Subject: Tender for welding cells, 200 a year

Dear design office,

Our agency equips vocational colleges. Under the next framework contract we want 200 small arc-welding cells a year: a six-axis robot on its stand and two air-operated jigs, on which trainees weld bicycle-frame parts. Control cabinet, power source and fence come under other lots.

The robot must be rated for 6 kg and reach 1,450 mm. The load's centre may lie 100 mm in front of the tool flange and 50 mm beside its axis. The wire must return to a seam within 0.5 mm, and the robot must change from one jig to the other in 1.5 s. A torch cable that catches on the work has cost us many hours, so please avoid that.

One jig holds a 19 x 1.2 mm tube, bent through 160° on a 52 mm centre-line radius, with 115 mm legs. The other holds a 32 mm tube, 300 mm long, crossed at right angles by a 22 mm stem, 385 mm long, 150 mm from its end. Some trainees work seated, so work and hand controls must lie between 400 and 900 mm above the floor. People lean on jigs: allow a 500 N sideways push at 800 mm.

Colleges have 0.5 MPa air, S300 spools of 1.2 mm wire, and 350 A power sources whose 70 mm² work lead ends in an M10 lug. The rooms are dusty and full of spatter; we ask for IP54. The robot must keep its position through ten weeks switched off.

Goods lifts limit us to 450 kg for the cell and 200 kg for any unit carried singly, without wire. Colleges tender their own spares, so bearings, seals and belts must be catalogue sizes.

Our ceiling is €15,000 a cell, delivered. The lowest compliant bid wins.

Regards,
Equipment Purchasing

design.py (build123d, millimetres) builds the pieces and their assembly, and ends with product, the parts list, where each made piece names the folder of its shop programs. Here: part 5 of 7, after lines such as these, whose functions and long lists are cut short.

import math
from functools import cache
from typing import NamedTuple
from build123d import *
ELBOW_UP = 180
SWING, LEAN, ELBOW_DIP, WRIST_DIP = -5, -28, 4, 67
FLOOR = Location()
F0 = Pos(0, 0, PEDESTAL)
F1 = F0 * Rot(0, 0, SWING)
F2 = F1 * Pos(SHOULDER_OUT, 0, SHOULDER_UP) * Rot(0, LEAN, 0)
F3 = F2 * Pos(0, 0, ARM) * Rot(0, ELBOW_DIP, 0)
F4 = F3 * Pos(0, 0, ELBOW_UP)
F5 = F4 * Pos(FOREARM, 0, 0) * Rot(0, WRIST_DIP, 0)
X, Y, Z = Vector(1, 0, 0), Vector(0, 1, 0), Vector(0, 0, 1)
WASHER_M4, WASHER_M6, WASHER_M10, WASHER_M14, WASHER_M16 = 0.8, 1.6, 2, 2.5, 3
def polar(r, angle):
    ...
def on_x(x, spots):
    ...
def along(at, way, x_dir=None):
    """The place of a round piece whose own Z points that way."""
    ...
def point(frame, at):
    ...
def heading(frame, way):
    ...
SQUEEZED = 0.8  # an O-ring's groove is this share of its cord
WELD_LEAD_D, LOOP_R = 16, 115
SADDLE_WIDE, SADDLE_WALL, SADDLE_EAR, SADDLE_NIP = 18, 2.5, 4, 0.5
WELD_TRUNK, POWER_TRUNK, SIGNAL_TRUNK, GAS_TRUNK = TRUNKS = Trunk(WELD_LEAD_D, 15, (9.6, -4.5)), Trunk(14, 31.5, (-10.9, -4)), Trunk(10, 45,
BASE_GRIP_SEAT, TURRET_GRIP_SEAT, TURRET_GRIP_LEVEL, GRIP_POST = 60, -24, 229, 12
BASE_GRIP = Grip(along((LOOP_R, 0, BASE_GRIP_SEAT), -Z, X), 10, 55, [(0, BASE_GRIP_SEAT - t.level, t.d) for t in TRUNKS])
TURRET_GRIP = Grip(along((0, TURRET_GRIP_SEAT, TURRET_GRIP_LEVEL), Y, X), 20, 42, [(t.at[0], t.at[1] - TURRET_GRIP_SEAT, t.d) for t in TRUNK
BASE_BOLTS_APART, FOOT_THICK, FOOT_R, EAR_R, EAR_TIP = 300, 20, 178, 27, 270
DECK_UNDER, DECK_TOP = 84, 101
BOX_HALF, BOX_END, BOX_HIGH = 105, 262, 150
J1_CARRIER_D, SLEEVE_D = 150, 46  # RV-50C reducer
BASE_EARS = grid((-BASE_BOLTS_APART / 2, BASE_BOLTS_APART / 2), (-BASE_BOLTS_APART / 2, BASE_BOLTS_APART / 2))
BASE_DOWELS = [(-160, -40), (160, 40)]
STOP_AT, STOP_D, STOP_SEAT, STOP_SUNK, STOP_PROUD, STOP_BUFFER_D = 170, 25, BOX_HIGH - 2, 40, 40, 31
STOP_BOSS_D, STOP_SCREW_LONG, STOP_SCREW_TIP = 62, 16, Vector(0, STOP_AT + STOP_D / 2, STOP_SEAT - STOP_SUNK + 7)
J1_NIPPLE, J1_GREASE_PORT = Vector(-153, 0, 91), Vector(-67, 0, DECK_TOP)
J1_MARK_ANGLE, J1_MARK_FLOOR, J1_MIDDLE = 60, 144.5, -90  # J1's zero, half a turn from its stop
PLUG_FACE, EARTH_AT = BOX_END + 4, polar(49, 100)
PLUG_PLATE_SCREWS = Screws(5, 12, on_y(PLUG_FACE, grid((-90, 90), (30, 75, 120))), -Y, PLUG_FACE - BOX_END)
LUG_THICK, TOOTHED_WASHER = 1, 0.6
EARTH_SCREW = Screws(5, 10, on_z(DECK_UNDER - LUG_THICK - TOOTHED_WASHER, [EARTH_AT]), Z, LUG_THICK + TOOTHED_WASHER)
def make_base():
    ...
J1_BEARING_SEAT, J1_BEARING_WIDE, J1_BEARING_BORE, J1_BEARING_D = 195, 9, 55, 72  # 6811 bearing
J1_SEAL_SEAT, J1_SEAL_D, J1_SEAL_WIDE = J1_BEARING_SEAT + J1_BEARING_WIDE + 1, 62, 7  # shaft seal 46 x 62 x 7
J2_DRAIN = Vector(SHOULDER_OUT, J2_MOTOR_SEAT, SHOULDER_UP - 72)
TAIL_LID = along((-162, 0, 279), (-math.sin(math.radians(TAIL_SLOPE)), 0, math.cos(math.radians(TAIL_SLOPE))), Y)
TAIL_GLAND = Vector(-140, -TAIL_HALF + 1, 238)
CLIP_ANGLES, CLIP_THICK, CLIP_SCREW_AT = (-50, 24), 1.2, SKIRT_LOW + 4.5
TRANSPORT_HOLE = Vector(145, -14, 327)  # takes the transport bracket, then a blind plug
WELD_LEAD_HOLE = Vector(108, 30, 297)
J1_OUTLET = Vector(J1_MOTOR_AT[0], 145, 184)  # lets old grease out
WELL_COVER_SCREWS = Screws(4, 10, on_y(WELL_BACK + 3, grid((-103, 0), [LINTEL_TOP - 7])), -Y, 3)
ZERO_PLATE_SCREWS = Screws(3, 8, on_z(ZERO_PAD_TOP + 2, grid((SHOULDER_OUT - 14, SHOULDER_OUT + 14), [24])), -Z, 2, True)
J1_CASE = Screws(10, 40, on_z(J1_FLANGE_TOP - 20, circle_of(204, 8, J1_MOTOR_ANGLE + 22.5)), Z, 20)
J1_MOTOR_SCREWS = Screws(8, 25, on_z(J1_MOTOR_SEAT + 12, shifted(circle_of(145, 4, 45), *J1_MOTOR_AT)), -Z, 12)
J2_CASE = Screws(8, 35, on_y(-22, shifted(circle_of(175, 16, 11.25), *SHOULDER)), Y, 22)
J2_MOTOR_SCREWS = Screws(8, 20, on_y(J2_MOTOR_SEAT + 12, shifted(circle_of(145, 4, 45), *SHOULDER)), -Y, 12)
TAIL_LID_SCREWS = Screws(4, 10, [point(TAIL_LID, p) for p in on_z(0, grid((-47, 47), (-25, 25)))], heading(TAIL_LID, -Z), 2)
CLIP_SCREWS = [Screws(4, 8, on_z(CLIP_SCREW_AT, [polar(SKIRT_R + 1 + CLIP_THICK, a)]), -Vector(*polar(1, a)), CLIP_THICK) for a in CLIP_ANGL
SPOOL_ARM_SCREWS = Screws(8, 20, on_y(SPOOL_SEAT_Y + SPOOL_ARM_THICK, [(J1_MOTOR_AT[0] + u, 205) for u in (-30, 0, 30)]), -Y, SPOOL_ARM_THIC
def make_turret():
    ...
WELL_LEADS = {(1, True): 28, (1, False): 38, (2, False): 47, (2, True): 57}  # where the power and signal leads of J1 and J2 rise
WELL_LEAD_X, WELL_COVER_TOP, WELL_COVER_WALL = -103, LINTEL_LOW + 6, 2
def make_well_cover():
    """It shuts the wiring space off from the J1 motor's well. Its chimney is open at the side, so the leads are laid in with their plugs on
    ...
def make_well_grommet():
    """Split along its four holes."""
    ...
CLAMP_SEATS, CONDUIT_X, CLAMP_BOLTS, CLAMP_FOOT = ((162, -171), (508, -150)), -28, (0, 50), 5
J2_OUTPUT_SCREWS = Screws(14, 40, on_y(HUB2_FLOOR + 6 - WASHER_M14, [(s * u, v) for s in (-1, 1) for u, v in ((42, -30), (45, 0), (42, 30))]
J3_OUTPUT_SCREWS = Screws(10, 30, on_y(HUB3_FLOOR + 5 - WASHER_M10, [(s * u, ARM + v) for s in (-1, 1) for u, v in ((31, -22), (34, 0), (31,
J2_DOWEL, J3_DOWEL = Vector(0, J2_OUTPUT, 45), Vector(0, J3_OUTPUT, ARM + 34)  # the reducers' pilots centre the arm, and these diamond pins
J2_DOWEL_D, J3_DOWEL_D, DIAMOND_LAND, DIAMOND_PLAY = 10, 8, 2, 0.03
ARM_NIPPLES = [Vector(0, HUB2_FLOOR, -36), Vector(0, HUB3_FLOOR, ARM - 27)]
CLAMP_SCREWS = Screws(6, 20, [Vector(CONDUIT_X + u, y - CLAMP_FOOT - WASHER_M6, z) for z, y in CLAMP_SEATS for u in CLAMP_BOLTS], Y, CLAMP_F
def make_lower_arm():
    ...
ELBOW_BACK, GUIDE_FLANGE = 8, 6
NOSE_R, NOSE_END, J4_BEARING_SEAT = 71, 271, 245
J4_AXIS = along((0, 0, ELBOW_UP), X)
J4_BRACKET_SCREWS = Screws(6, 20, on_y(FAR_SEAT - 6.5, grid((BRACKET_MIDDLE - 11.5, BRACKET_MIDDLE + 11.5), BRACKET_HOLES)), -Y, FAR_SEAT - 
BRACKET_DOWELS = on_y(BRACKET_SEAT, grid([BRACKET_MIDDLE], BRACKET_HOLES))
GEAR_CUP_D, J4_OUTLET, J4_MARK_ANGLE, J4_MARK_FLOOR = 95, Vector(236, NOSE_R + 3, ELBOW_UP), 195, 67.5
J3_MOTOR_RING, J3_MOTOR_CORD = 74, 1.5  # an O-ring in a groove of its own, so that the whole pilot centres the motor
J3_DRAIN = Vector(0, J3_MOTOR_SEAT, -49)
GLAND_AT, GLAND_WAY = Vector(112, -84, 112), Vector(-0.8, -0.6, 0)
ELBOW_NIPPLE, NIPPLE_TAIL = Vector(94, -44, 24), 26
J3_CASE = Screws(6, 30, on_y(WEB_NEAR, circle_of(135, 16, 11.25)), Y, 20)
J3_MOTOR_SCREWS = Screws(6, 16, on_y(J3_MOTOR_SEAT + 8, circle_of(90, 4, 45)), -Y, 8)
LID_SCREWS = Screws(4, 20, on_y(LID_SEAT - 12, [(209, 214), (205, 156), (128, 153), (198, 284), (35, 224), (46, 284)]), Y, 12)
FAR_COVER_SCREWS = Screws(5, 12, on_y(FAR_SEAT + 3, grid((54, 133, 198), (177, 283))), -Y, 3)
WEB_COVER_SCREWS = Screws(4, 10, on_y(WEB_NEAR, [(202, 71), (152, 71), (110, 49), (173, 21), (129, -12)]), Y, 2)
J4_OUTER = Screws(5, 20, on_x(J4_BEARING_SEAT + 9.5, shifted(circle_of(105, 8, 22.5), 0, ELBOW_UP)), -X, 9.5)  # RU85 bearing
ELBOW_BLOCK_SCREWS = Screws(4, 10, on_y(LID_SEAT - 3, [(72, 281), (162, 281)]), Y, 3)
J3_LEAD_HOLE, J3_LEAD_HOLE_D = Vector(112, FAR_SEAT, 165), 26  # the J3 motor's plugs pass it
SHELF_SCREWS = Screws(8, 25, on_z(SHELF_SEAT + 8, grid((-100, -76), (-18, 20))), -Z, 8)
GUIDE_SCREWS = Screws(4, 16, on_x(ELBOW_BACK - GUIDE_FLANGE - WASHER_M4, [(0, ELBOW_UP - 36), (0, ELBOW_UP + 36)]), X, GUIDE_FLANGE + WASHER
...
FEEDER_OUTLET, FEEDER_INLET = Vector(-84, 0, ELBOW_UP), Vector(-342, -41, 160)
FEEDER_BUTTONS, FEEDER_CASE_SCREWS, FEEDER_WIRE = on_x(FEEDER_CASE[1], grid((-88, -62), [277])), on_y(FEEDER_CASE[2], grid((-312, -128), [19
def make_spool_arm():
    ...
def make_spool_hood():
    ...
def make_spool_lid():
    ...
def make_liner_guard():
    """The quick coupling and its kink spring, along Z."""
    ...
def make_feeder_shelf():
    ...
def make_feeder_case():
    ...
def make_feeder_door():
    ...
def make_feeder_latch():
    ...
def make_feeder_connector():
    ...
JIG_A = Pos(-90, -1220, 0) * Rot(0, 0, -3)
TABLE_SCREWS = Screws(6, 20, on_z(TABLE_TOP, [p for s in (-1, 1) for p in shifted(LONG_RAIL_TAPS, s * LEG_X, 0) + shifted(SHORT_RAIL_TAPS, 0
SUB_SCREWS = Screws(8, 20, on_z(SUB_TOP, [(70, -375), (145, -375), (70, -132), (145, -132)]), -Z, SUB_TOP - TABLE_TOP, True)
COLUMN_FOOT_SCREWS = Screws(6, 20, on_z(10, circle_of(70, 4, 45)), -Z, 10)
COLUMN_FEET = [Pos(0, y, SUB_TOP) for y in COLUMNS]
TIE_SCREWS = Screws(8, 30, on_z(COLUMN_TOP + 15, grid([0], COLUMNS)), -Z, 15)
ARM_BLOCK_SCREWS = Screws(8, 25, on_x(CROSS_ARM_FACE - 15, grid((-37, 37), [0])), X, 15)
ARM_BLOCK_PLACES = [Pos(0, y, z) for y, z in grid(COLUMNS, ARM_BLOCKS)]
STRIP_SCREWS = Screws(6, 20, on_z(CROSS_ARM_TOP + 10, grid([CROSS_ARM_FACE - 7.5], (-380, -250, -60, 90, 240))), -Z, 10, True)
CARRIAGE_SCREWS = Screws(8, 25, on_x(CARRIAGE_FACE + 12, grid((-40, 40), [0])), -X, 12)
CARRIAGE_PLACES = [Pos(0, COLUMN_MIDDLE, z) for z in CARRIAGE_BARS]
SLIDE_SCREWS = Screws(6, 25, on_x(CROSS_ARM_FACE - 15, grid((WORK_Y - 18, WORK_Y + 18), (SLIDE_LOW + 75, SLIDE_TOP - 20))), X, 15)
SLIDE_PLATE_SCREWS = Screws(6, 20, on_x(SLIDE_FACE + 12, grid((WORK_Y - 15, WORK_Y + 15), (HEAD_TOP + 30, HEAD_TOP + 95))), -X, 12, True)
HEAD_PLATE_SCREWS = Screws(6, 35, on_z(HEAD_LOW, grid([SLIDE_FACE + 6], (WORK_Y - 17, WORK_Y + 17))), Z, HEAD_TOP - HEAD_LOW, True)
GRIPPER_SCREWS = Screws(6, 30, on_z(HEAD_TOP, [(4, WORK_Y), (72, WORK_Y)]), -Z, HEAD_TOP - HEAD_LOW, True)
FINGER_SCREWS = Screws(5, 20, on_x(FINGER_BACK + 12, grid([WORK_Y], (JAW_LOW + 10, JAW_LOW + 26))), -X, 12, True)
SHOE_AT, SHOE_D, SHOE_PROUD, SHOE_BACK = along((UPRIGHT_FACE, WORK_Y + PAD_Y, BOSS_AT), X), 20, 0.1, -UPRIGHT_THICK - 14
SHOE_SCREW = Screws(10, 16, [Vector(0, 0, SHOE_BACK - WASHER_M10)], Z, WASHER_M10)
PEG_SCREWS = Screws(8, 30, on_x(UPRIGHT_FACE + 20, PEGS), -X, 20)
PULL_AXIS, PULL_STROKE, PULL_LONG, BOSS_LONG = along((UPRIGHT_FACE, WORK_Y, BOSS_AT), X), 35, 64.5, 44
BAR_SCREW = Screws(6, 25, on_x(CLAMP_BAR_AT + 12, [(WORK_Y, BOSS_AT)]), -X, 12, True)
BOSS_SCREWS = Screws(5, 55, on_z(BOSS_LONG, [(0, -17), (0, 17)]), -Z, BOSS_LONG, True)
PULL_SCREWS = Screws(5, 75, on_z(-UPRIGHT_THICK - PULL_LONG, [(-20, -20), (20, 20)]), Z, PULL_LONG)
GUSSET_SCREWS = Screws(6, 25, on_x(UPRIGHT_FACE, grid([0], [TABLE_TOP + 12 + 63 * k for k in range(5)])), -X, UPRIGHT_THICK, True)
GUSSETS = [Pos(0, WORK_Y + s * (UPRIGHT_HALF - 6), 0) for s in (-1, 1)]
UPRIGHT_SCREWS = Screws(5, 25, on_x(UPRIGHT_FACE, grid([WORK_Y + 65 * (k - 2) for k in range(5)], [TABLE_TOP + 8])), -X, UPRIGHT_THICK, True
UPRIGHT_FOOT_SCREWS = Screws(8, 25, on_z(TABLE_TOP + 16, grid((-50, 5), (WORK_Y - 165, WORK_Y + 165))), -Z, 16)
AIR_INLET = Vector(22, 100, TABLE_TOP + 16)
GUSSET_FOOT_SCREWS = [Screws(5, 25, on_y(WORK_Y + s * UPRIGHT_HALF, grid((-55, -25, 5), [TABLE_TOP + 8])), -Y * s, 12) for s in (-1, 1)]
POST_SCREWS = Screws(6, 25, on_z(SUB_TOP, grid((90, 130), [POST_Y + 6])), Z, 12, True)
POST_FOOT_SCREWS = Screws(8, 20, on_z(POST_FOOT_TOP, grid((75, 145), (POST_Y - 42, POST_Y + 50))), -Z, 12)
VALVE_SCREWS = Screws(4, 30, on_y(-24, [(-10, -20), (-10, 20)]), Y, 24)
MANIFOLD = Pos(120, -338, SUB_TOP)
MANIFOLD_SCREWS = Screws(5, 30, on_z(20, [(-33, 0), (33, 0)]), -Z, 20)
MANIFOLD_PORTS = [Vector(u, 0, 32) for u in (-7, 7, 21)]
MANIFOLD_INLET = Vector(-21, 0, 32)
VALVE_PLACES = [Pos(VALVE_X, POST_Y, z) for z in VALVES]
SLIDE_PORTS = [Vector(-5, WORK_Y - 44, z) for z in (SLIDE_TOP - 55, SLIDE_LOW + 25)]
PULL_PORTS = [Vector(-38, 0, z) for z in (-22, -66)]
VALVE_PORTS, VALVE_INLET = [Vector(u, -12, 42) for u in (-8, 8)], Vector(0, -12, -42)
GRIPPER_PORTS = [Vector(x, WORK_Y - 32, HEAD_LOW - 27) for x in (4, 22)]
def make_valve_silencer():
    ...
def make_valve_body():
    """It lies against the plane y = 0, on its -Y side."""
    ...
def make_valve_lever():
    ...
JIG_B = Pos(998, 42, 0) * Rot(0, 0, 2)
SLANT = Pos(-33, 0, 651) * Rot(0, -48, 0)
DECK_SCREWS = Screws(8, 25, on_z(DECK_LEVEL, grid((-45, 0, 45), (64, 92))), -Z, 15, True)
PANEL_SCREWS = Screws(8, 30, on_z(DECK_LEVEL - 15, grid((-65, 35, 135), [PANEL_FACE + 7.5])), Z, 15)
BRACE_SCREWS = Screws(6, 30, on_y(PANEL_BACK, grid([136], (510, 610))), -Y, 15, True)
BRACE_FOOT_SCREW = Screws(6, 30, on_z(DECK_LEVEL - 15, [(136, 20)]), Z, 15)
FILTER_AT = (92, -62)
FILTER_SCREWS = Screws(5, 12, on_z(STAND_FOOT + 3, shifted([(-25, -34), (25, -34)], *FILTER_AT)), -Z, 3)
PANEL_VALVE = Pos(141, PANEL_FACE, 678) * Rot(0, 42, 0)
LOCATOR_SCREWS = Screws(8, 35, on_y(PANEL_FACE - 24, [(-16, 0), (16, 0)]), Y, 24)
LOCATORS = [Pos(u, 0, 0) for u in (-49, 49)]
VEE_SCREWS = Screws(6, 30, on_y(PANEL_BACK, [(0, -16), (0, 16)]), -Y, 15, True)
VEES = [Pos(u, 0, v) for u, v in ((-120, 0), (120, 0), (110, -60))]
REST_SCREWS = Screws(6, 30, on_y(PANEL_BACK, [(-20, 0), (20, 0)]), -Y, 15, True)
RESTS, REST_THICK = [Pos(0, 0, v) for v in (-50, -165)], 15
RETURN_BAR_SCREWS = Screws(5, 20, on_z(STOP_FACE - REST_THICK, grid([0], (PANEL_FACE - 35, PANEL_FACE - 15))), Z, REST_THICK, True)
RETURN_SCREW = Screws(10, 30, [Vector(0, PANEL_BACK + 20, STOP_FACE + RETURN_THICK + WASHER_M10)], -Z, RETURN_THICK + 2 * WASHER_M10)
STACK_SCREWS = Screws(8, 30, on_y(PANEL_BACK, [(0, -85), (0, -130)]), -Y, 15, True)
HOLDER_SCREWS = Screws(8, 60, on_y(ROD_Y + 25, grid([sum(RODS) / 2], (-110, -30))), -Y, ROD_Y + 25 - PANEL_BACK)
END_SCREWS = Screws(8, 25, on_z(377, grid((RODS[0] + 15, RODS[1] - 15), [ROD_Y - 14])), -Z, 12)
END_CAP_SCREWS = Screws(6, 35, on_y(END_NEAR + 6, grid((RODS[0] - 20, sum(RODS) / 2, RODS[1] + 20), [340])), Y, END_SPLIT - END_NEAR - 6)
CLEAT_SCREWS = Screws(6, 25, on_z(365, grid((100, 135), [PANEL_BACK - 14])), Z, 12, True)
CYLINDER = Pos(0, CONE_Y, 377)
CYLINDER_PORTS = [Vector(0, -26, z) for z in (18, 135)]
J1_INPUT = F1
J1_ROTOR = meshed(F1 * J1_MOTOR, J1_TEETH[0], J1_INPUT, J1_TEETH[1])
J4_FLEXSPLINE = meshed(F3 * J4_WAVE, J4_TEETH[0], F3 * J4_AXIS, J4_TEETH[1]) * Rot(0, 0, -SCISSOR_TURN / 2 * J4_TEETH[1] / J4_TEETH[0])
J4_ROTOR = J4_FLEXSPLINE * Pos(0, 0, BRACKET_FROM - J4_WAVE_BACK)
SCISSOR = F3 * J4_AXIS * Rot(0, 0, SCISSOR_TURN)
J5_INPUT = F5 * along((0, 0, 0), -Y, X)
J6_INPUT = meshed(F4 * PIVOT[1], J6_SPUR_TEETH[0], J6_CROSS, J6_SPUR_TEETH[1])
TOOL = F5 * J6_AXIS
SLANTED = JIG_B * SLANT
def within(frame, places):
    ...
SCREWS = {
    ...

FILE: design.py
    "Plug plate screw": (PLUG_PLATE_SCREWS, [F0]), "Socket screw": (SOCKET_SCREWS, [F0]), "Board screw": (BOARD_SCREWS, [F0 * BOARD]), "Earth screw": (EARTH_SCREW, [F0]),
    "Base saddle screw": (BASE_GRIP.screws, [F0]), "Turret saddle screw": (TURRET_GRIP.screws, [F1]), "J5 end screw": (END_SCREW, [J5_INPUT]), "J6 end screw": (END_SCREW, [J6_INPUT]),
    "J1 gear screw": (J1_GEAR_SCREWS, [J1_INPUT]), "J1 case screw": (J1_CASE, [F1]), "J1 motor screw": (J1_MOTOR_SCREWS, [F1]),
    "Well cover screw": (WELL_COVER_SCREWS, [F1]), "Zero plate screw": (ZERO_PLATE_SCREWS, [F1]), "J2 draw bolt": (DRAW_BOLTS[SHOULDER_SERVO], [F1 * J2_MOTOR]), "J3 draw bolt": (DRAW_BOLTS[ELBOW_SERVO], [F3 * J3_MOTOR]),
    "J4 generator screw": (GENERATOR_SCREW, [J4_FLEXSPLINE]), "J5 generator screw": (GENERATOR_SCREW, [F5 * J5_FLEXSPLINE]), "Hood screw": (HOOD_SCREWS, [F3]),
    "J2 case screw": (J2_CASE, [F1]), "J2 motor screw": (J2_MOTOR_SCREWS, [F1]), "Tail cover screw": (TAIL_LID_SCREWS, [F1]), "Turret block screw": (TURRET_BLOCK_SCREWS, [F1 * TAIL_LID]),
    "Side clip screw": (CLIP_SCREWS[0], [F1]), "Front clip screw": (CLIP_SCREWS[1], [F1]), "Spool arm screw": (SPOOL_ARM_SCREWS, [F1]), "Spool screw": (SPOOL_SCREWS, [F1]),
    "J2 output screw": (J2_OUTPUT_SCREWS, [F2]), "J3 output screw": (J3_OUTPUT_SCREWS, [F2]), "Saddle screw": (CLAMP_SCREWS, [F2]),
    "J3 case screw": (J3_CASE, [F3]), "J3 motor screw": (J3_MOTOR_SCREWS, [F3]), "Elbow lid screw": (LID_SCREWS, [F3]), "Far cover screw": (FAR_COVER_SCREWS, [F3]),
    "Web cover screw": (WEB_COVER_SCREWS, [F3]), "J4 bearing screw": (J4_OUTER, [F3]), "Shelf screw": (SHELF_SCREWS, [F3]), "Feeder screw": (FEEDER_SCREWS, [F3]),
    "Elbow block screw": (ELBOW_BLOCK_SCREWS, [F3]), "J4 reducer screw": (J4_WAVE_SCREWS, [F3]), "J4 motor screw": (J4_MOTOR_SCREWS, [F3]), "J4 bracket screw": (J4_BRACKET_SCREWS, [F3]),
    "Cable guide screw": (GUIDE_SCREWS, [F3]), "J4 pinion screw": (J4_PINION_SCREWS, [J4_FLEXSPLINE]), "J4 gear screw": (J4_GEAR_SCREWS, [F3 * J4_AXIS]), "J4 hub screw": (J4_HUB_SCREWS, [F3 * J4_AXIS]), "Forearm screw": (J4_OUTPUT, [F4]),
    "Near cover screw": (CHEEK_SCREWS[-1], [F4]), "Far cheek screw": (CHEEK_SCREWS[1], [F4]), "J5 plate screw": (PLATE_SCREWS[-1], [F4]), "J6 plate screw": (PLATE_SCREWS[1], [F4]),
    "J5 motor screw": (WRIST_MOTOR_SCREWS, [F4 * WRIST_MOTOR[-1]]), "J6 motor screw": (WRIST_MOTOR_SCREWS, [F4 * WRIST_MOTOR[1]]), "J5 case screw": (J5_CASE, [F4]), "J6 sleeve screw": (J6_SLEEVE_SCREWS, [F4]),
    "J5 output screw": (J5_OUTPUT, [F5]), "Gear lid screw": (GEAR_LID_SCREWS, [F5]), "J6 grease plug": (LID_PLUG, [F5]), "Retainer screw": (RETAINER_SCREWS, [F5]), "Ring gear screw": (RING_GEAR_SCREWS, [TOOL]),
    "Flange screw": (FLANGE_SCREWS, [TOOL]), "Torch bar screw": (BAR_SCREWS, [TOOL]), "Torch clamp screw": (SADDLE_SCREWS, [TOOL]), "Pinch screw": (PINCH_SCREWS, [TOOL]),
    "Table screw": (TABLE_SCREWS, [JIG_A]), "Sub plate screw": (SUB_SCREWS, [JIG_A]), "Column foot screw": (COLUMN_FOOT_SCREWS, within(JIG_A, COLUMN_FEET)), "Tie screw": (TIE_SCREWS, [JIG_A]),
    "Arm block screw": (ARM_BLOCK_SCREWS, within(JIG_A, ARM_BLOCK_PLACES)), "Strip screw": (STRIP_SCREWS, [JIG_A]), "Carriage screw": (CARRIAGE_SCREWS, within(JIG_A, CARRIAGE_PLACES)),
    "Slide screw": (SLIDE_SCREWS, [JIG_A]), "Slide plate screw": (SLIDE_PLATE_SCREWS, [JIG_A]), "Head plate screw": (HEAD_PLATE_SCREWS, [JIG_A]), "Gripper screw": (GRIPPER_SCREWS, [JIG_A]),

    "Finger screw": (FINGER_SCREWS, [JIG_A]), "Peg screw": (PEG_SCREWS, [JIG_A]), "Boss screw": (BOSS_SCREWS, [JIG_A * PULL_AXIS]), "Pull cylinder screw": (PULL_SCREWS, [JIG_A * PULL_AXIS]),
    "Clamp bar screw": (BAR_SCREW, [JIG_A]), "Shoe screw": (SHOE_SCREW, [JIG_A * SHOE_AT]), "Gusset screw": (GUSSET_SCREWS, within(JIG_A, GUSSETS)), "Upright screw": (UPRIGHT_SCREWS, [JIG_A]),
    "Upright foot screw": (UPRIGHT_FOOT_SCREWS, [JIG_A]), "Near gusset screw": (GUSSET_FOOT_SCREWS[0], [JIG_A]), "Far gusset screw": (GUSSET_FOOT_SCREWS[1], [JIG_A]),
    "Post screw": (POST_SCREWS, [JIG_A]), "Post foot screw": (POST_FOOT_SCREWS, [JIG_A]), "Valve screw": (VALVE_SCREWS, within(JIG_A, VALVE_PLACES)), "Manifold screw": (MANIFOLD_SCREWS, [JIG_A * MANIFOLD]),
    "Deck screw": (DECK_SCREWS, [JIG_B]), "Panel screw": (PANEL_SCREWS, [JIG_B]), "Brace screw": (BRACE_SCREWS, [JIG_B]), "Brace foot screw": (BRACE_FOOT_SCREW, [JIG_B]), "Filter screw": (FILTER_SCREWS, [JIG_B]),
    "Panel valve screw": (VALVE_SCREWS, [JIG_B * PANEL_VALVE]), "Locator screw": (LOCATOR_SCREWS, within(SLANTED, LOCATORS)), "Vee screw": (VEE_SCREWS, within(SLANTED, VEES)),
    "Stack screw": (STACK_SCREWS, [SLANTED]), "Rest screw": (REST_SCREWS, within(SLANTED, RESTS)), "Holder screw": (HOLDER_SCREWS, [SLANTED]), "End block screw": (END_SCREWS, [SLANTED]),
    "End cap screw": (END_CAP_SCREWS, [SLANTED]), "Cleat screw": (CLEAT_SCREWS, [SLANTED]), "Return bar screw": (RETURN_BAR_SCREWS, [SLANTED]), "Return screw": (RETURN_SCREW, [SLANTED])}


def screws(name):
    """Each screw of that set, in its place."""
    kind, frames = SCREWS[name]
    return [place * make_screw(kind.m, kind.length, kind.sunk) for frame in frames for place in kind.places(frame)]


# ---------------------------------------------------------------- cable runs
BEND, TORCH_BEND = 3.02, 85  # the radius of a lead's bends in its own diameters, and that of the torch cable's bow


def station(body, frame, at, way):
    return [body, list(point(frame, at)), list(heading(frame, Vector(way).normalized()))]


def run(body, frame, corners, radius):
    """Straight runs from corner to corner, joined by bends of that radius."""
    corners = [Vector(c) for c in corners]
    ways = [(b - a).normalized() for a, b in zip(corners, corners[1:])]
    spots = [(corners[0], ways[0])]
    for corner, before, after in zip(corners[1:], ways, ways[1:]):
        back = radius * math.tan(math.radians(before.get_angle(after)) / 2)
        spots += [(corner - before * back, before), (corner + after * back, after)]
    spots.append((corners[-1], ways[-1]))
    return [station(body, frame, *spot) for k, spot in enumerate(spots) if k == 0 or (spot[0] - spots[k - 1][0]).length > 1]


def hanging(*legs):
    """A free curve through legs (body, frame, points); a point may come with its direction."""
    aimed = lambda p: isinstance(p, tuple) and len(p) == 2
    spots = [(body, point(frame, p[0] if aimed(p) else p), heading(frame, p[1]) if aimed(p) else None) for body, frame, points in legs for p in points]
    result = []
    for k, (body, at, way) in enumerate(spots):
        if way is None:
            before, after = at - spots[k - 1][1], spots[k + 1][1] - at
            way = before.normalized() * after.length + after.normalized() * before.length
        result.append(station(body, FLOOR, at, way))
    return result


def cable(d, finish, *runs):
    return {"d": d, "finish": finish, "through": [spot for part in runs for spot in part]}


def socket(place, servo, power, side):
    """Where a lead enters a motor's power or signal socket, from that side of it."""
    at = servo.power_socket if power else servo.signal_socket
    return point(place, at + Vector(0, side * 0.126 * servo.frame, 0.3 * servo.encoder if side else 0))


def block_face(u, v):
    """Where a lead leaves the turret's plug block."""
    return point(TAIL_LID, (u, v, TURRET_BLOCK_SIZE[4]))


def through_sleeve(trunk, inlet, hook, above):
    """From the plug plate to the base's saddle, then free: half round the base, in to its middle and up the J1 sleeve to the turret's saddle.
    It stands straight in the sleeve at the middle of J1's range, and so twists the same both ways."""
    d, level, at = trunk
    radius, turn, gripped = BEND * d, Rot(0, 0, J1_MIDDLE), TURRET_GRIP_LEVEL - SADDLE_WIDE / 2
    foot = [point(turn, (*at, z)) for z in (level, SLEEVE_FROM + 5)]
    loop = [station("floor", F0, (*polar(LOOP_R, -a), level), (*polar(1, -a - 90), 0)) for a in (45, 90, 135)]
    winding = hanging(("floor", F0, [(foot[1], Z), point(Rot(0, 0, (J1_MIDDLE + SWING) / 2), (*at, (foot[1].Z + gripped) / 2))]), ("turret", F1, [((*at, gripped), Z)]))[1:-1]
    return (run("floor", F0, [*inlet, (LOOP_R, 65, level), (LOOP_R, -SADDLE_WIDE / 2, level)], radius) + loop
            + run("floor", F0, [(-LOOP_R, 0, level), (-LOOP_R, 70, level), (*hook, level), *foot], radius) + winding + run("turret", F1, [(*at, gripped), (*at, above[0]), *above[1:]], radius))


def wrist_lead(n):
    """From the elbow's plug block in a loop, which takes J4's turn, to the carrier, and on to its motor."""
    side, power = WRIST_LEADS[n]
    motor, radius = point(WRIST_MOTOR[side], WRIST_SERVO.power_socket if power else WRIST_SERVO.signal_socket), BEND * WRIST_LEAD_D[power]
    x, start, end = 64 + 10 * n, wrist_lead_angle(CARRIER_ENTRY, n), wrist_lead_angle(CARRIER_EXIT, n)
    around = lambda x, a: (x, *polar(WRIST_LEAD_R, a))
    (_, first), (second, _) = CARRIER_COLLARS
    *sag, entry = (((66, -30, -66), (121, -8, -65), 120), ((70, -38, -61), (112, 6, -56), 117), ((86, -36, -58), (118, -13, -60), 115), ((94, -44, -53), (118, -24, -46), 107))[n]
    loop = run("elbow", F4, [(x, -52, 64), (x, -52, 8), *sag, around(entry, start), around(first, start)], radius)
    loop[-1][0] = loop[-2][0] = "forearm"
    winding = [around(first + (second - first) * k / 6, start + (end - start) * (1 - math.cos(math.pi * k / 6)) / 2) for k in range(1, 6)]
    helix = hanging(("forearm", F4, [(around(first, start), X), *winding, (around(second, end), X)]))[1:]
    leaves, *last = ((299, (299, -18, 105), (motor.X, -13, 101)), (301, (299, -4, 106), (motor.X, -13, 104)),
                     (302, (297, 12, 85), (312, 38, 80), (motor.X, 39, motor.Z)), (300, (298, 16, 45), (299, 40, 53), (motor.X, 33, motor.Z)))[n]
    plug = (motor.X, -13, motor.Z + 7.6) if side > 0 else motor
    return cable(WRIST_LEAD_D[power], "orange rubber" if power else "green rubber", loop, helix, run("forearm", F4, [around(CARRIER_RING_END, end), around(leaves, end), *last, plug], radius))


def torch_cable():
    """Its bare length runs straight from the feeder through J4. Under its cover it bows between the cheeks, and J5 takes up the bow. The shock sensor's thin wire runs with it."""
    black, cover_from, on_top = "black rubber", CARRIER_RING_END + 0.5, ELBOW_UP + TORCH_CORE_D / 2 + 1.5
    on_tool = lambda x: point(F4.inverse() * F5, (x, 0, 0))
    bow = run("forearm", F4, [(cover_from, 0, 0), (332, 0, 0), (459, 0, -29), (520, 0, 64), on_tool(-60), on_tool(120)], TORCH_BEND)
    bow[-2][0], bow[-1][0] = "wrist", "flange"
    wire = run("elbow", F3, [FEEDER_WIRE, FEEDER_WIRE + X * 27, (-60, -20, 270), (-24, -14, 206), (-12, 0, on_top), (GUIDE_END, 0, on_top)], 8) + [station("forearm", F4, (cover_from, 0, on_top - ELBOW_UP), X)]
    return [cable(TORCH_CORE_D, black, run("elbow", F3, [FEEDER_OUTLET, (cover_from, 0, ELBOW_UP)], 0)), cable(TORCH_CABLE_D, black, bow), cable(2.5, black, wire, bow[2:])]


def robot_cables():
    black, orange, green, through_clamp = "black rubber", "orange rubber", "green rubber", lambda a, h: [((CONDUIT_X + a, y - h, z + s * 20), Z) for z, y in CLAMP_SEATS for s in (-1, 1)]
    tail = lambda z: [TAIL_GLAND + Vector(0, 25, z), TAIL_GLAND + Vector(0, -FITTING_NECK - ELBOW_BEND, z), TAIL_GLAND + Vector(ELBOW_BEND + 9, -FITTING_NECK - ELBOW_BEND, z)]
    clip = lambda a: ((*polar(CLIP_RING[0] + 0.05, a), CLIP_RING[2]), (*polar(1, a - 90), 0))
    gland = lambda u, v, w: point(ELBOW_FITTING, (u, v, w))
    pins, gas, (block_back, block_under) = PLUG_FACE - 16, "blue plastic", ELBOW_BLOCK_SIZE[3:5]
    power_at, signal_at = POWER_PLUG.at[0], SIGNAL_PLUG.at[0]
    tie = [((*polar(J4_BORE / 2 + 0.8, a), CARRIER_TIE), (*polar(1, a + 90), 0)) for a in range(0, 361, 90)]
    result = [
        cable(POWER_TRUNK.d, orange, through_sleeve(POWER_TRUNK, [(power_at, pins, 58), (power_at, 220, 58), (35, 128, 40)], (-25, 95), [344, (-100, -2, 252), block_face(-4, 0)])),
        cable(SIGNAL_TRUNK.d, green, through_sleeve(SIGNAL_TRUNK, [(signal_at, pins, 78), (signal_at, 225, 78), (-15, 130, 50)], (10, 69), [281, (-105, 10, 247), block_face(10, 0)])),
        cable(4, "green and yellow rubber", run("floor", F0, [(power_at + 6, pins, 90), (power_at + 6, 215, 90), (30, 175, 66), (EARTH_AT[0], 120, 66), (EARTH_AT[0], 92, DECK_UNDER - 3), (EARTH_AT[0], EARTH_AT[1] + 20, DECK_UNDER - 3)], 13)),
        cable(GAS_TRUNK.d, gas, through_sleeve(GAS_TRUNK, [*((GAS_INLET_AT[0], y, GAS_INLET_AT[1]) for y in (PLUG_FACE - 14, 225)), (-45, 150, 62)], (50, 80),
                                               [296, (-60, -5, 298), (-100, -25, 250), *(TAIL_GLAND + Vector(u, v, 0) for u, v in ((9, 45), (9, 9 - FITTING_NECK - ELBOW_BEND), (ELBOW_BEND + 9, 9 - FITTING_NECK - ELBOW_BEND)))])),
        cable(6, gas, run("elbow", F3, [gland(0, 9, 19), gland(0, 9, -90), (127, -15, 99), (82, -42, 122), *(point(J4_AXIS, (*GAS_LINE_AT, x)) for x in (62, -10)), (-70, -42, 185), (FEEDER_CASE[1], -42, 185)], 19)),
        cable(4, "white plastic", run("elbow", F3, [ELBOW_NIPPLE + Y * NIPPLE_TAIL, ELBOW_NIPPLE + Y * 44, (140, 16, 74), (HOOD_BARB.X, 24, 110), HOOD_BARB - Z * 32, HOOD_BARB], 13)),
        cable(6, black, hanging(("flange", TOOL, [((0, 28, 284), (0, 0.5, 1)), (0, 35, 312), ((0, 16.5, 338), (0, -0.8, 0.6))]))),
        cable(3, "red rubber", run("floor", F0, [point(BOARD, (*BOARD_PLUG, BOARD_THICK)), point(BOARD, (*BOARD_PLUG, 26)), (signal_at + 6, 232, 102), (signal_at + 6, pins, 102)], 10)),
        cable(WELD_LEAD_D, black, through_sleeve(WELD_TRUNK, [*((WELD_SOCKET_AT[0], y, WELD_SOCKET_AT[1]) for y in (PLUG_FACE - 24, 215)), (5, 120, 26)], (-17, 95),
                                                 [WELD_LEAD_HOLE.Z, *((WELD_LEAD_HOLE.X, y, WELD_LEAD_HOLE.Z) for y in (WELD_TRUNK.at[1], 150)), (105.3, 150, CLIP_RING[2]), clip(CLIP_ANGLES[1])[0]])[:-1],
              hanging(("turret", F1, [clip(CLIP_ANGLES[1]), (158, 0, 207), (140, -72, 201), clip(CLIP_ANGLES[0]), (58, -138, 228), (70, -136, 286), (126, -166, 372)]), ("arm", F2, [(2, -198, 30), *through_clamp(*WELD_LEAD_AT), (-30, -160, 578)]),
                      ("elbow", F3, [(-120, -140, 30), (-150, -128, 92), (-112, -128, 128), (-62, -110, 146), (-58, -66, 150), ((FEEDER_CASE[1], -52, 150), -X)]))),
        cable(CONDUIT_D, black, hanging(("turret", F1, [(point(TAIL_FITTING, (ELBOW_BEND + 10, 0, FITTING_NECK + ELBOW_BEND)), X), (point(TAIL_FITTING, (ELBOW_BEND + 44, 0, FITTING_NECK + ELBOW_BEND)), X), (24, -156, 254), (92, -196, 318), (146, -238, 410)]),
                                        ("arm", F2, [(-20, -230, 40), *through_clamp(0, CLAMP_SPLIT), (-66, -182, 615)]),
                                        ("elbow", F3, [(-128, -172, 90), (-62, -168, 158), (26, -144, 132), (gland(0, 0, 46), -GLAND_WAY), (gland(0, 0, 20), -GLAND_WAY)]))),
        *torch_cable(),
        cable(8, black, hanging(("elbow", F3, [(FEEDER_INLET + X * 12, -X), (FEEDER_INLET - X * 128, -X)]),
                                ("turret", F1, [(-725, -60, 850), (-875, -110, 635), (-1010, -65, 500), (-1130, 15, 420), (-1280, 285, 285), (-1010, 330, 415), (-790, 325, 560),
                                                (SPOOL_OUTLET + SPOOL_WAY * 135, -SPOOL_WAY), (SPOOL_OUTLET - SPOOL_WAY * 12, -SPOOL_WAY)]))),
        cable(5, black, hanging(("flange", TOOL, [((-11, 27, 268), -X), (-31, 16, 252), (-30, -2, 215), (-27, -8, 172), ((-13.5, -6, 146), (0.8, 0.3, -0.5))]))),
        cable(6, "grey rubber", run("elbow", F3, [(60, block_back, 252), (60, -21, 252), (45, -21, 215), (50, 15, 215), *(point(J4_AXIS, (*FEEDER_LEAD_AT, x)) for x in (50, -10)), (-70, 36, 172), (FEEDER_CASE[1], 36, 172)], 19))]
    for power, d, finish, k in ((True, 8, orange, 1), (False, 6, green, -1)):
        j1, j2, j3, j4 = socket(J1_MOTOR, SWING_SERVO, power, 0), socket(J2_MOTOR, SHOULDER_SERVO, power, -1), socket(J3_MOTOR, ELBOW_SERVO, power, -1), socket(J4_MOTOR, ROLL_SERVO, power, -1)
        chimney = lambda axis, *heights: [(WELL_LEAD_X, WELL_LEADS[axis, power], z) for z in heights]
        if power:
            to_j1, to_j2 = [block_face(21, 8), *chimney(1, 214, 439), (j1.X, j1.Y, 439)], [block_face(26, 0), *chimney(2, 216, 351), (-118, 123, 458), (-11, 109, 458), (10, 231, 388), (j2.X, j2.Y, 380)]
            trunk, to_j4 = [gland(5.2, 0, -88), (153, -34, 173), (160, -60, 203), (160, -60, block_under)], [(70, block_back, 266), (70, -20, 266), (50, 21, 277), (50, 52, 268)]
        else:
            to_j1, to_j2 = [block_face(21, -6), *chimney(1, 238, 404), (j1.X, j1.Y, 404)], [block_face(27, -9), *chimney(2, 262, 351), (-107, 107, 440), (-15, 102, 438), (20, 211, 409), (j2.X, j2.Y, 407)]
            trunk, to_j4 = [gland(-5.2, 0, -80), (181, -52, 171), (174, -60, 206), (174, -60, block_under)], [(80, block_back, 266), (80, -10, 268), (62, 30, 278), (48, 72, 272), (50, 83, 229)]
        hole, x = J3_LEADS_AT[power], 126 + 10 * power
        under = [(-80, 128, 60), (-80, 128, -72), (-28, 128, -80), (j3.X, j3.Y, -56)] if power else [(-66, 118, 70), (-66, 118, -66), (j3.X, j3.Y, -66)]
        to_j3 = [(hole.X, under[0][1], hole.Z), *under]
        result += [
            cable(d, finish, run("turret", F1, [*to_j1, j1], 3.1 * d)), cable(d, finish, run("turret", F1, [*to_j2, j2], 3.1 * d)),
            cable(10, finish, run("turret", F1, [block_face(-20, 7.5 * k), *tail(-5.2 * k)], ELBOW_BEND)), cable(10, finish, run("elbow", F3, [gland(5.2 * k, 0, 19), *trunk], 31)),
            cable(6, black, run("elbow", F3, [(x, -56, block_under), (x, -56, 170), (x - 8, -36, 112), (hole.X + 6, 40, 110), (hole.X, 52, hole.Z), *to_j3, j3], 19)),
            cable(5, finish, run("elbow", F3, [*to_j4, j4], 16))]
    return [*result, *(wrist_lead(n) for n in range(len(WRIST_LEADS))), cable(2, "black plastic", hanging(("forearm", F3 * J4_AXIS, tie)))]


def air_hoses():
    hose = lambda *legs: cable(8, "light grey plastic", hanging(*legs))
    bundle = lambda n: [(72 + n, -300 + n, 844), (20, -300 + n, 915 + n), (-45, -335 + n, 980 + n), (-70 - n, -384, 1070), (-75 - n, -384, 1160), (-72 - n, -310, 1205), (-66 - n, -60, 1215)]
    result = []
    for k in (0, 1):
        low, middle, high = (point(place, VALVE_PORTS[k]) for place in VALVE_PLACES)
        slide, grip, pull, d = SLIDE_PORTS[k], GRIPPER_PORTS[k], point(PULL_AXIS, PULL_PORTS[k]), 9 * k
        over = [(-72 - d, 80 - d, 1256), (-15, 110 - d, 1300), *([(90, 115, 1255), (75, 125, 1110)] if k else [(45, 112, 1265), (30, 118, 1195)])]
        result += [
            hose(("floor", JIG_A, [(high, Z), *bundle(d), *over, (slide, Y)])),
            hose(("floor", JIG_A, [(middle, Z), (78 + d, -292, 690), *bundle(18 + d), (-68 - d, 80, 1140), (-58 - d, 90, 1040), (-30, 119, 950 - d)]), ("press", JIG_A, [(grip, Y)])),
            hose(("floor", JIG_A, [(low, Z), (68 + d / 2, -276 - 1.4 * d, 556), (54, -262 - d, 690 + d), (52, -182, 738 + d), (20, -62, 720 + d), (pull - Y * 95 + Z * 42), (pull, Y)]))]
        valve, port = point(PANEL_VALVE, VALVE_PORTS[k]), point(SLANT * CYLINDER, CYLINDER_PORTS[k])
        loop = [(24, -8, 512)] if k else [(24, -12, 478), (2, -10, 420)]
        result.append(hose(("floor", JIG_B, [(valve, heading(PANEL_VALVE, Z)), (240 + d, 118, 745 - d), (211, 165, 780 + d), (127, 195 + d, 783)]),
                           ("floor", SLANTED, [(125 + d, 195, 186), (145 + d, 197, 276), (198 + d, 170, 340), (146, 104, 438 + d), (72, 28, 488 + d), *loop]), ("floor", JIG_B, [(port, Y)])))
    for k, place in enumerate(VALVE_PLACES):
        inlet = point(place, VALVE_INLET)
        rising = [(122 - 20 * k, -322, 450 + 55 * k), (96, -300, inlet.Z - 34)] if k else []
        result.append(hose(("floor", JIG_A, [(point(MANIFOLD, MANIFOLD_PORTS[2 - k]), Z), *rising, (inlet, Z)])))
    result.append(cable(8, "black plastic", hanging(("floor", JIG_A, [(AIR_INLET + Z * 36, Z), (24, 76, 560), (28, 0, 640), (50, -130, 668), (60, -232, 630), (60, -292, 530), (90, -334, 440), (point(MANIFOLD, MANIFOLD_INLET), -Z)]))))
    result.append(hose(("floor", JIG_B, [((FILTER_AT[0] + 42, FILTER_AT[1] - 6, 82), X), (150, -72, 130), (92, -50, 300), (118, -92, 470), (116, -36, 530), (108, -2, 586), (96, 56, 612), (94, 94, 626), (point(PANEL_VALVE, VALVE_INLET), heading(PANEL_VALVE, Z))])))
    return result


def hose_ties():
    """Cable ties, each drawn round a pair of hoses at one of their stations."""
    hoses, ties = air_hoses(), []
    for hose, stop in ((0, 9), (1, 10), (2, 3), (2, 4), (3, 4), (3, 5), (3, 7), (3, 8)):
        (_, one, way), (_, other, _) = (hoses[hose + 4 * k]["through"][stop] for k in (0, 1))
        one, other, way = Vector(one), Vector(other), Vector(way)
        place = along((one + other) / 2, way, other - one - way * way.dot(other - one))
        loop = [((0, 6, -1), X), ((10, 0, -1), -Y), ((0, -6, 0), -X), ((-10, 0, 1), Y), ((0, 6, 1), X), ((16, 12, 1), X + Y)]
        ties.append(cable(2, "black plastic", hanging(("floor", place, loop))))
    return ties


if __name__ == "__main__":
    washer, nut, set_screw = make_washer(17, 30, WASHER_M16), make_nut(16, 24, 14.8), make_set_screw(8, 8)
    small_inner, small_outer, small_dowel = make_race(8, 11.5, 6), make_race(11.6, 19, 6), make_dowel(4, 12)
    lug_washer, silencer = make_washer(10.5, 20, WASHER_M10), make_valve_silencer()
    swing_motor, shoulder_motor, wrist_motor = ([make(s) for make in (make_servo_stator, make_servo_rotor, make_servo_brake, make_servo_encoder)] for s in (SWING_SERVO, SHOULDER_SERVO, WRIST_SERVO))
    wave_case, flexspline, motor_o_ring, drain_plug, bush = make_wave_case(), make_wave_flexspline(), make_o_ring(110, 2), make_set_screw(6, 8), make_cable_bush()
    motor_plate, motor_pulley, pulley_screw = make_motor_plate(), make_pulley(MOTOR_PULLEY), make_set_screw(3, 3)
    nipple, guard, valve_body, valve_lever = make_grease_nipple(), make_liner_guard(), make_valve_body(), make_valve_lever()
    assembly = Compound(children=[
        FLOOR * make_floor_plate(),  # Floor plate-1
        FLOOR * make_pedestal_column(),  # Pedestal column-1
        FLOOR * make_top_plate(),  # Top plate-1
        *[Pos(*p, 55) * make_stud(16, 55) for p in ANCHORS],  # Anchor stud
        *[Pos(*p, PEDESTAL_PLATE) * washer for p in ANCHORS],  # Anchor washer
        *[Pos(*p, PEDESTAL_PLATE + WASHER_M16) * nut for p in ANCHORS],  # Anchor nut
        *[F0 * Pos(*p, -13) * make_dowel(12, 24) for p in BASE_DOWELS],  # Base dowel
        F0 * make_base(),  # Base-1
        *[F0 * Pos(*p, FOOT_THICK) * washer for p in BASE_EARS],  # Base washer
        *[F0 * Pos(*p, -PEDESTAL_PLATE - 14.8) * nut for p in BASE_EARS],  # Base nut
        F0 * make_cable_sleeve(),  # Cable sleeve-1
        F0 * Pos(0, 0, DECK_UNDER + O_RING_GROOVE / 2) * make_o_ring(SLEEVE_D, O_RING_CORD),  # Sleeve O-ring-1
        F0 * Pos(0, 0, DECK_TOP + O_RING_GROOVE / 2) * make_o_ring(80, O_RING_CORD),  # Carrier O-ring-1
        F0 * Pos(*EARTH_AT, DECK_UNDER) * make_earth_lug(),  # Earth lug-1
        F0 * Pos(EARTH_SCREW.spots[0]) * make_washer(5.3, 10, TOOTHED_WASHER),  # Earth lock washer-1
        F0 * Pos(0, STOP_AT, 0) * make_stop_pin(),  # Stop pin-1
        F0 * Pos(0, STOP_AT, 0) * make_stop_buffer(),  # Stop buffer-1
        F0 * along(STOP_SCREW_TIP + Y * (STOP_SCREW_LONG - 0.02), Y) * make_set_screw(6, STOP_SCREW_LONG),  # Stop set screw-1
        F0 * BASE_GRIP.place * make_harness_insert(BASE_GRIP),  # Base harness insert-1
        F0 * BASE_GRIP.place * make_harness_saddle(BASE_GRIP),  # Base harness saddle-1
        *[F0 * place * make_sleeve_liner() for place in SLEEVE_LINERS],  # Sleeve liner
        F0 * along(J1_NIPPLE, -X) * nipple,  # J1 grease nipple-1
        F0 * Pos(J1_GREASE_PORT - Z * SQUEEZED) * make_o_ring(6, 2),  # Grease port O-ring-1
        F0 * make_plug_plate(),  # Plug plate-1
        F0 * POWER_PLUG.place * make_panel_socket(POWER_PLUG),  # Panel socket-1
        F0 * SIGNAL_PLUG.place * make_panel_socket(SIGNAL_PLUG),  # Signal socket-1
        F0 * along((WELD_SOCKET_AT[0], PLUG_FACE, WELD_SOCKET_AT[1]), Y) * make_weld_socket(),  # Weld socket-1
        F0 * along((WELD_SOCKET_AT[0], BOX_END, WELD_SOCKET_AT[1]), -Y) * make_nut(24, 30, 6),  # Weld socket nut-1
        F0 * along((GAS_INLET_AT[0], PLUG_FACE, GAS_INLET_AT[1]), Y) * make_gas_inlet(),  # Gas inlet-1
        F0 * along((GAS_INLET_AT[0], BOX_END, GAS_INLET_AT[1]), -Y) * make_nut(12, 17, 4),  # Gas inlet nut-1
        F0 * POWER_PLUG.place * make_plug_hood(POWER_PLUG),  # Plug hood-1
        F0 * SIGNAL_PLUG.place * make_plug_hood(SIGNAL_PLUG),  # Signal hood-1
        *[F0 * BOARD * Pos(*p, -STANDOFF) * make_standoff() for p in BOARD_HOLES],  # Standoff
        F0 * BOARD * make_battery_board(),  # Battery board-1
        F0 * make_j1_carrier(),  # J1 reducer carrier-1
        F1 * make_j1_case(),  # J1 reducer case-1
        F1 * Pos(0, 0, J1_O_RING_AT) * make_o_ring(177, O_RING_CORD),  # J1 O-ring-1
        J1_INPUT * make_j1_input(),  # J1 reducer input-1
        J1_INPUT * make_j1_centre_gear(),  # J1 centre gear-1
        F1 * make_turret(),  # Turret-1
        F1 * Pos(0, 0, J1_SEAL_SEAT) * make_lip_seal(SLEEVE_D, J1_SEAL_D, J1_SEAL_WIDE),  # Sleeve seal-1

        J1_INPUT * Pos(0, 0, J1_BEARING_SEAT) * make_race(J1_BEARING_BORE, 63.4, J1_BEARING_WIDE),  # J1 gear bearing inner ring-1
        F1 * Pos(0, 0, J1_BEARING_SEAT) * make_race(63.5, J1_BEARING_D, J1_BEARING_WIDE),  # J1 gear bearing outer ring-1
        F1 * along(J1_OUTLET, Y) * drain_plug,  # J1 drain plug-1
        F1 * TURRET_GRIP.place * make_harness_insert(TURRET_GRIP),  # Turret harness insert-1
        F1 * TURRET_GRIP.place * make_harness_saddle(TURRET_GRIP),  # Turret harness saddle-1
        F1 * make_well_cover(),  # Well cover-1
        F1 * make_well_grommet(),  # Well grommet-1
        F1 * make_zero_plate(),  # Zero plate-1
        F1 * J1_MOTOR * swing_motor[0],  # J1 stator-1
        J1_ROTOR * swing_motor[1],  # J1 rotor-1
        F1 * J1_MOTOR * swing_motor[2],  # J1 brake-1
        F1 * J1_MOTOR * swing_motor[3],  # J1 encoder-1
        F1 * J1_MOTOR * Pos(0, 0, SQUEEZED) * motor_o_ring,  # J1 motor O-ring-1
        J1_ROTOR * make_j1_pinion(),  # J1 pinion-1
        J1_ROTOR * J1_PINION_SCREW * make_set_screw(5, 5),  # J1 pinion set screw-1
        F1 * J2_GEARING * make_cycloid_case(J2_REDUCER),  # J2 reducer case-1
        F2 * J2_CARRIER * make_cycloid_carrier(J2_REDUCER),  # J2 reducer carrier-1
        F1 * J2_MOTOR * make_cycloid_input(SHOULDER_SERVO),  # J2 reducer input-1
        F1 * J2_GEARING * Pos(0, 0, O_RING_AT) * make_o_ring(155, O_RING_CORD),  # J2 O-ring-1
        F1 * J2_MOTOR * shoulder_motor[0],  # J2 stator-1
        F1 * J2_MOTOR * shoulder_motor[1],  # J2 rotor-1
        F1 * J2_MOTOR * shoulder_motor[2],  # J2 brake-1
        F1 * J2_MOTOR * shoulder_motor[3],  # J2 encoder-1
        F1 * J2_MOTOR * Pos(0, 0, SQUEEZED) * motor_o_ring,  # J2 motor O-ring-1
        F1 * along(J2_DRAIN, Y) * drain_plug,  # J2 drain plug-1
        F1 * TAIL_LID * make_tail_cover(),  # Tail cover-1
        F1 * TAIL_LID * make_turret_plug_block(),  # Turret plug block-1
        F1 * TAIL_FITTING * make_swivel_stud(),  # Conduit swivel-1
        F1 * TAIL_FITTING * make_elbow_fitting(),  # Angled conduit fitting-1
        *[F1 * Rot(0, 0, a) * make_p_clip() for a in CLIP_ANGLES],  # P-clip
        F1 * along(TRANSPORT_HOLE, -Y) * set_screw,  # Blind plug-1
        F1 * make_spool_arm(),  # Spool arm-1
        F1 * make_spool_hood(),  # Spool hood-1
        F1 * make_spool_lid(),  # Spool lid-1
        F1 * along(SPOOL_OUTLET, SPOOL_WAY) * guard,  # Spool liner guard-1
        F2 * make_lower_arm(),  # Lower arm-1
        *[place * make_washer(15, 28, WASHER_M14) for place in J2_OUTPUT_SCREWS.washers(F2, WASHER_M14)],  # J2 output washer
        *[place * make_washer(10.5, 20, WASHER_M10) for place in J3_OUTPUT_SCREWS.washers(F2, WASHER_M10)],  # J3 output washer
        F2 * along(J2_DOWEL, -Y, X) * make_diamond_pin(J2_DOWEL_D),  # J2 dowel-1
        F2 * along(J3_DOWEL, -Y, X) * make_diamond_pin(J3_DOWEL_D),  # J3 dowel-1
        *[F2 * along(p, -Y) * nipple for p in ARM_NIPPLES],  # Arm grease nipple
        *[F2 * place * make_conduit_saddle() for place in CLAMPS],  # Conduit saddle
        *[place * make_washer(6.4, 12, WASHER_M6) for place in CLAMP_SCREWS.washers(F2, WASHER_M6)],  # Saddle washer
        *[F2 * place * make_conduit_cap() for place in CLAMPS],  # Conduit cap
        *[F2 * place * along(p, Y) * make_tapping_screw(4.2, 16) for place in CLAMPS for p in CAP_SCREWS],  # Conduit cap screw
        F3 * make_elbow_housing(),  # Elbow housing-1
        F3 * J3_GEARING * make_cycloid_case(J3_REDUCER),  # J3 reducer case-1
        F2 * J3_CARRIER * make_cycloid_carrier(J3_REDUCER),  # J3 reducer carrier-1
        F3 * J3_MOTOR * make_cycloid_input(ELBOW_SERVO),  # J3 reducer input-1
        F3 * J3_GEARING * Pos(0, 0, O_RING_AT) * make_o_ring(119, O_RING_CORD),  # J3 O-ring-1
        F3 * J3_MOTOR * make_servo_stator(ELBOW_SERVO),  # J3 stator-1
        F3 * J3_MOTOR * make_servo_rotor(ELBOW_SERVO),  # J3 rotor-1
        F3 * J3_MOTOR * make_servo_brake(ELBOW_SERVO),  # J3 brake-1
        F3 * J3_MOTOR * make_servo_encoder(ELBOW_SERVO),  # J3 encoder-1
        F3 * J3_MOTOR * Pos(0, 0, J3_MOTOR_CORD * SQUEEZED / 2) * make_o_ring(J3_MOTOR_RING, J3_MOTOR_CORD),  # J3 motor O-ring-1
        F3 * along(J3_DRAIN, Y) * drain_plug,  # J3 drain plug-1
        F3 * make_elbow_lid(),  # Elbow lid-1
        F3 * make_far_cover(),  # Far cover-1
        F3 * make_web_cover(),  # Web cover-1
        F3 * along(ELBOW_NIPPLE, -Y) * make_grease_nipple(NIPPLE_TAIL),  # Elbow grease nipple-1
        F3 * ELBOW_FITTING * make_straight_fitting(),  # Straight conduit fitting-1
        F3 * make_elbow_plug_block(),  # Elbow plug block-1
        F3 * make_j4_bracket(),  # J4 bracket-1
        *[F3 * along(p - Y * 8, Y) * make_dowel(6, 16) for p in BRACKET_DOWELS],  # J4 bracket dowel
        F3 * make_pinion_hood(),  # Pinion hood-1
        F3 * J4_AXIS * make_gear_cup(),  # Gear cup-1
        F3 * J4_AXIS * Pos(0, 0, CUP_BACK) * make_lip_seal(J4_COLLAR_D, CUP_SEAL_D, CUP_SEAL_WIDE),  # Gear cup seal-1
        F3 * J4_AXIS * along((*LOCK_HOLE, CUP_BACK + CUP_SEAL_WIDE - 6.4), -Z) * make_set_screw(6, 6),  # Gear cup plug-1
        F3 * along(J4_OUTLET, Y) * drain_plug,  # J4 drain plug-1
        F3 * J4_MOTOR * make_servo_stator(ROLL_SERVO),  # J4 stator-1
        J4_ROTOR * make_servo_rotor(ROLL_SERVO),  # J4 rotor-1
        F3 * J4_MOTOR * make_servo_brake(ROLL_SERVO),  # J4 brake-1
        F3 * J4_MOTOR * make_servo_encoder(ROLL_SERVO),  # J4 encoder-1
        F3 * J4_WAVE * wave_case,  # J4 circular spline-1
        J4_FLEXSPLINE * flexspline,  # J4 flexspline-1
        J4_FLEXSPLINE * make_wave_generator(ROLL_SERVO.shaft, 1),  # J4 wave generator-1
        J4_FLEXSPLINE * make_j4_pinion(),  # J4 pinion-1
        F3 * J4_BEARING * make_j4_outer_ring(),  # J4 bearing outer ring-1
        F3 * J4_BEARING * make_j4_inner_ring(),  # J4 bearing inner ring-1
        F3 * J4_AXIS * Pos(0, 0, NOSE_END - 10) * make_lip_seal(J4_HUB_D, 130, 8),  # J4 seal-1
        F3 * J4_AXIS * make_j4_gear(),  # J4 gear-1
        SCISSOR * make_j4_scissor_gear(),  # J4 scissor gear-1
        *[F3 * J4_AXIS * Pos(p - Z * 6) * make_dowel(5, 12) for p in SPRING_PINS],  # Spring pin
        *[F3 * J4_AXIS * place * make_scissor_spring() for place in SPRING_PLACES],  # Scissor spring
        *[F3 * J4_AXIS * along(p, -Z) * make_shoulder_screw() for p in SCISSOR_SCREWS],  # Scissor screw
        F3 * J4_AXIS * make_lead_carrier(),  # Lead carrier-1
        F3 * J4_AXIS * make_carrier_ring(),  # Carrier ring-1
        *[F3 * J4_AXIS * Pos(p) * make_tapping_screw(2.9, 16, 5.5, 2.4) for p in CARRIER_SCREWS],  # Carrier ring screw
        F3 * J4_AXIS * make_j4_hub(),  # J4 hub-1
        F3 * J4_AXIS * make_cable_guide(),  # Cable guide-1
        *[place * make_washer(4.3, 9, WASHER_M4) for place in GUIDE_SCREWS.washers(F3, WASHER_M4)],  # Cable guide washer
        F3 * along(J3_LEAD_HOLE, Y, X) * make_lead_grommet(),  # Cable bush-1
        *[F3 * J4_AXIS * along((*p, ELBOW_BACK - GUIDE_FLANGE), -Z) * bush for p in (FEEDER_LEAD_AT, GAS_LINE_AT)],  # Guide bush
        F3 * make_feeder_shelf(),  # Feeder shelf-1
        F3 * make_feeder_case(),  # Feeder case-1
        F3 * make_feeder_door(),  # Feeder door-1
        F3 * make_feeder_latch(),  # Feeder latch-1
        F3 * make_feeder_connector(),  # Feeder connector-1
        F3 * along(FEEDER_INLET, -X) * guard,  # Feeder liner guard-1
        F4 * make_forearm(),  # Forearm-1
        F4 * make_near_cheek_cover(),  # Near cheek cover-1
        F4 * make_far_cheek_cover(),  # Far cheek cover-1
        *[F4 * along(p, X) * make_blanking_plug() for p in on_x(BRIDGE_END, ACCESS_HOLES)],  # Blanking plug
        *[F4 * WRIST_MOTOR[s] * motor_plate for s in (-1, 1)],  # Motor plate
        F4 * WRIST_MOTOR[-1] * wrist_motor[0],  # J5 stator-1
        F4 * WRIST_MOTOR[-1] * wrist_motor[1],  # J5 rotor-1
        F4 * WRIST_MOTOR[-1] * wrist_motor[2],  # J5 brake-1
        F4 * WRIST_MOTOR[-1] * wrist_motor[3],  # J5 encoder-1
        F4 * MOTOR_AXIS[-1] * motor_pulley,  # J5 motor pulley-1
        F4 * MOTOR_AXIS[-1] * PULLEY_SCREW * pulley_screw,  # J5 motor pulley screw-1
        F4 * make_belt(-1, J5_PULLEY),  # J5 belt-1
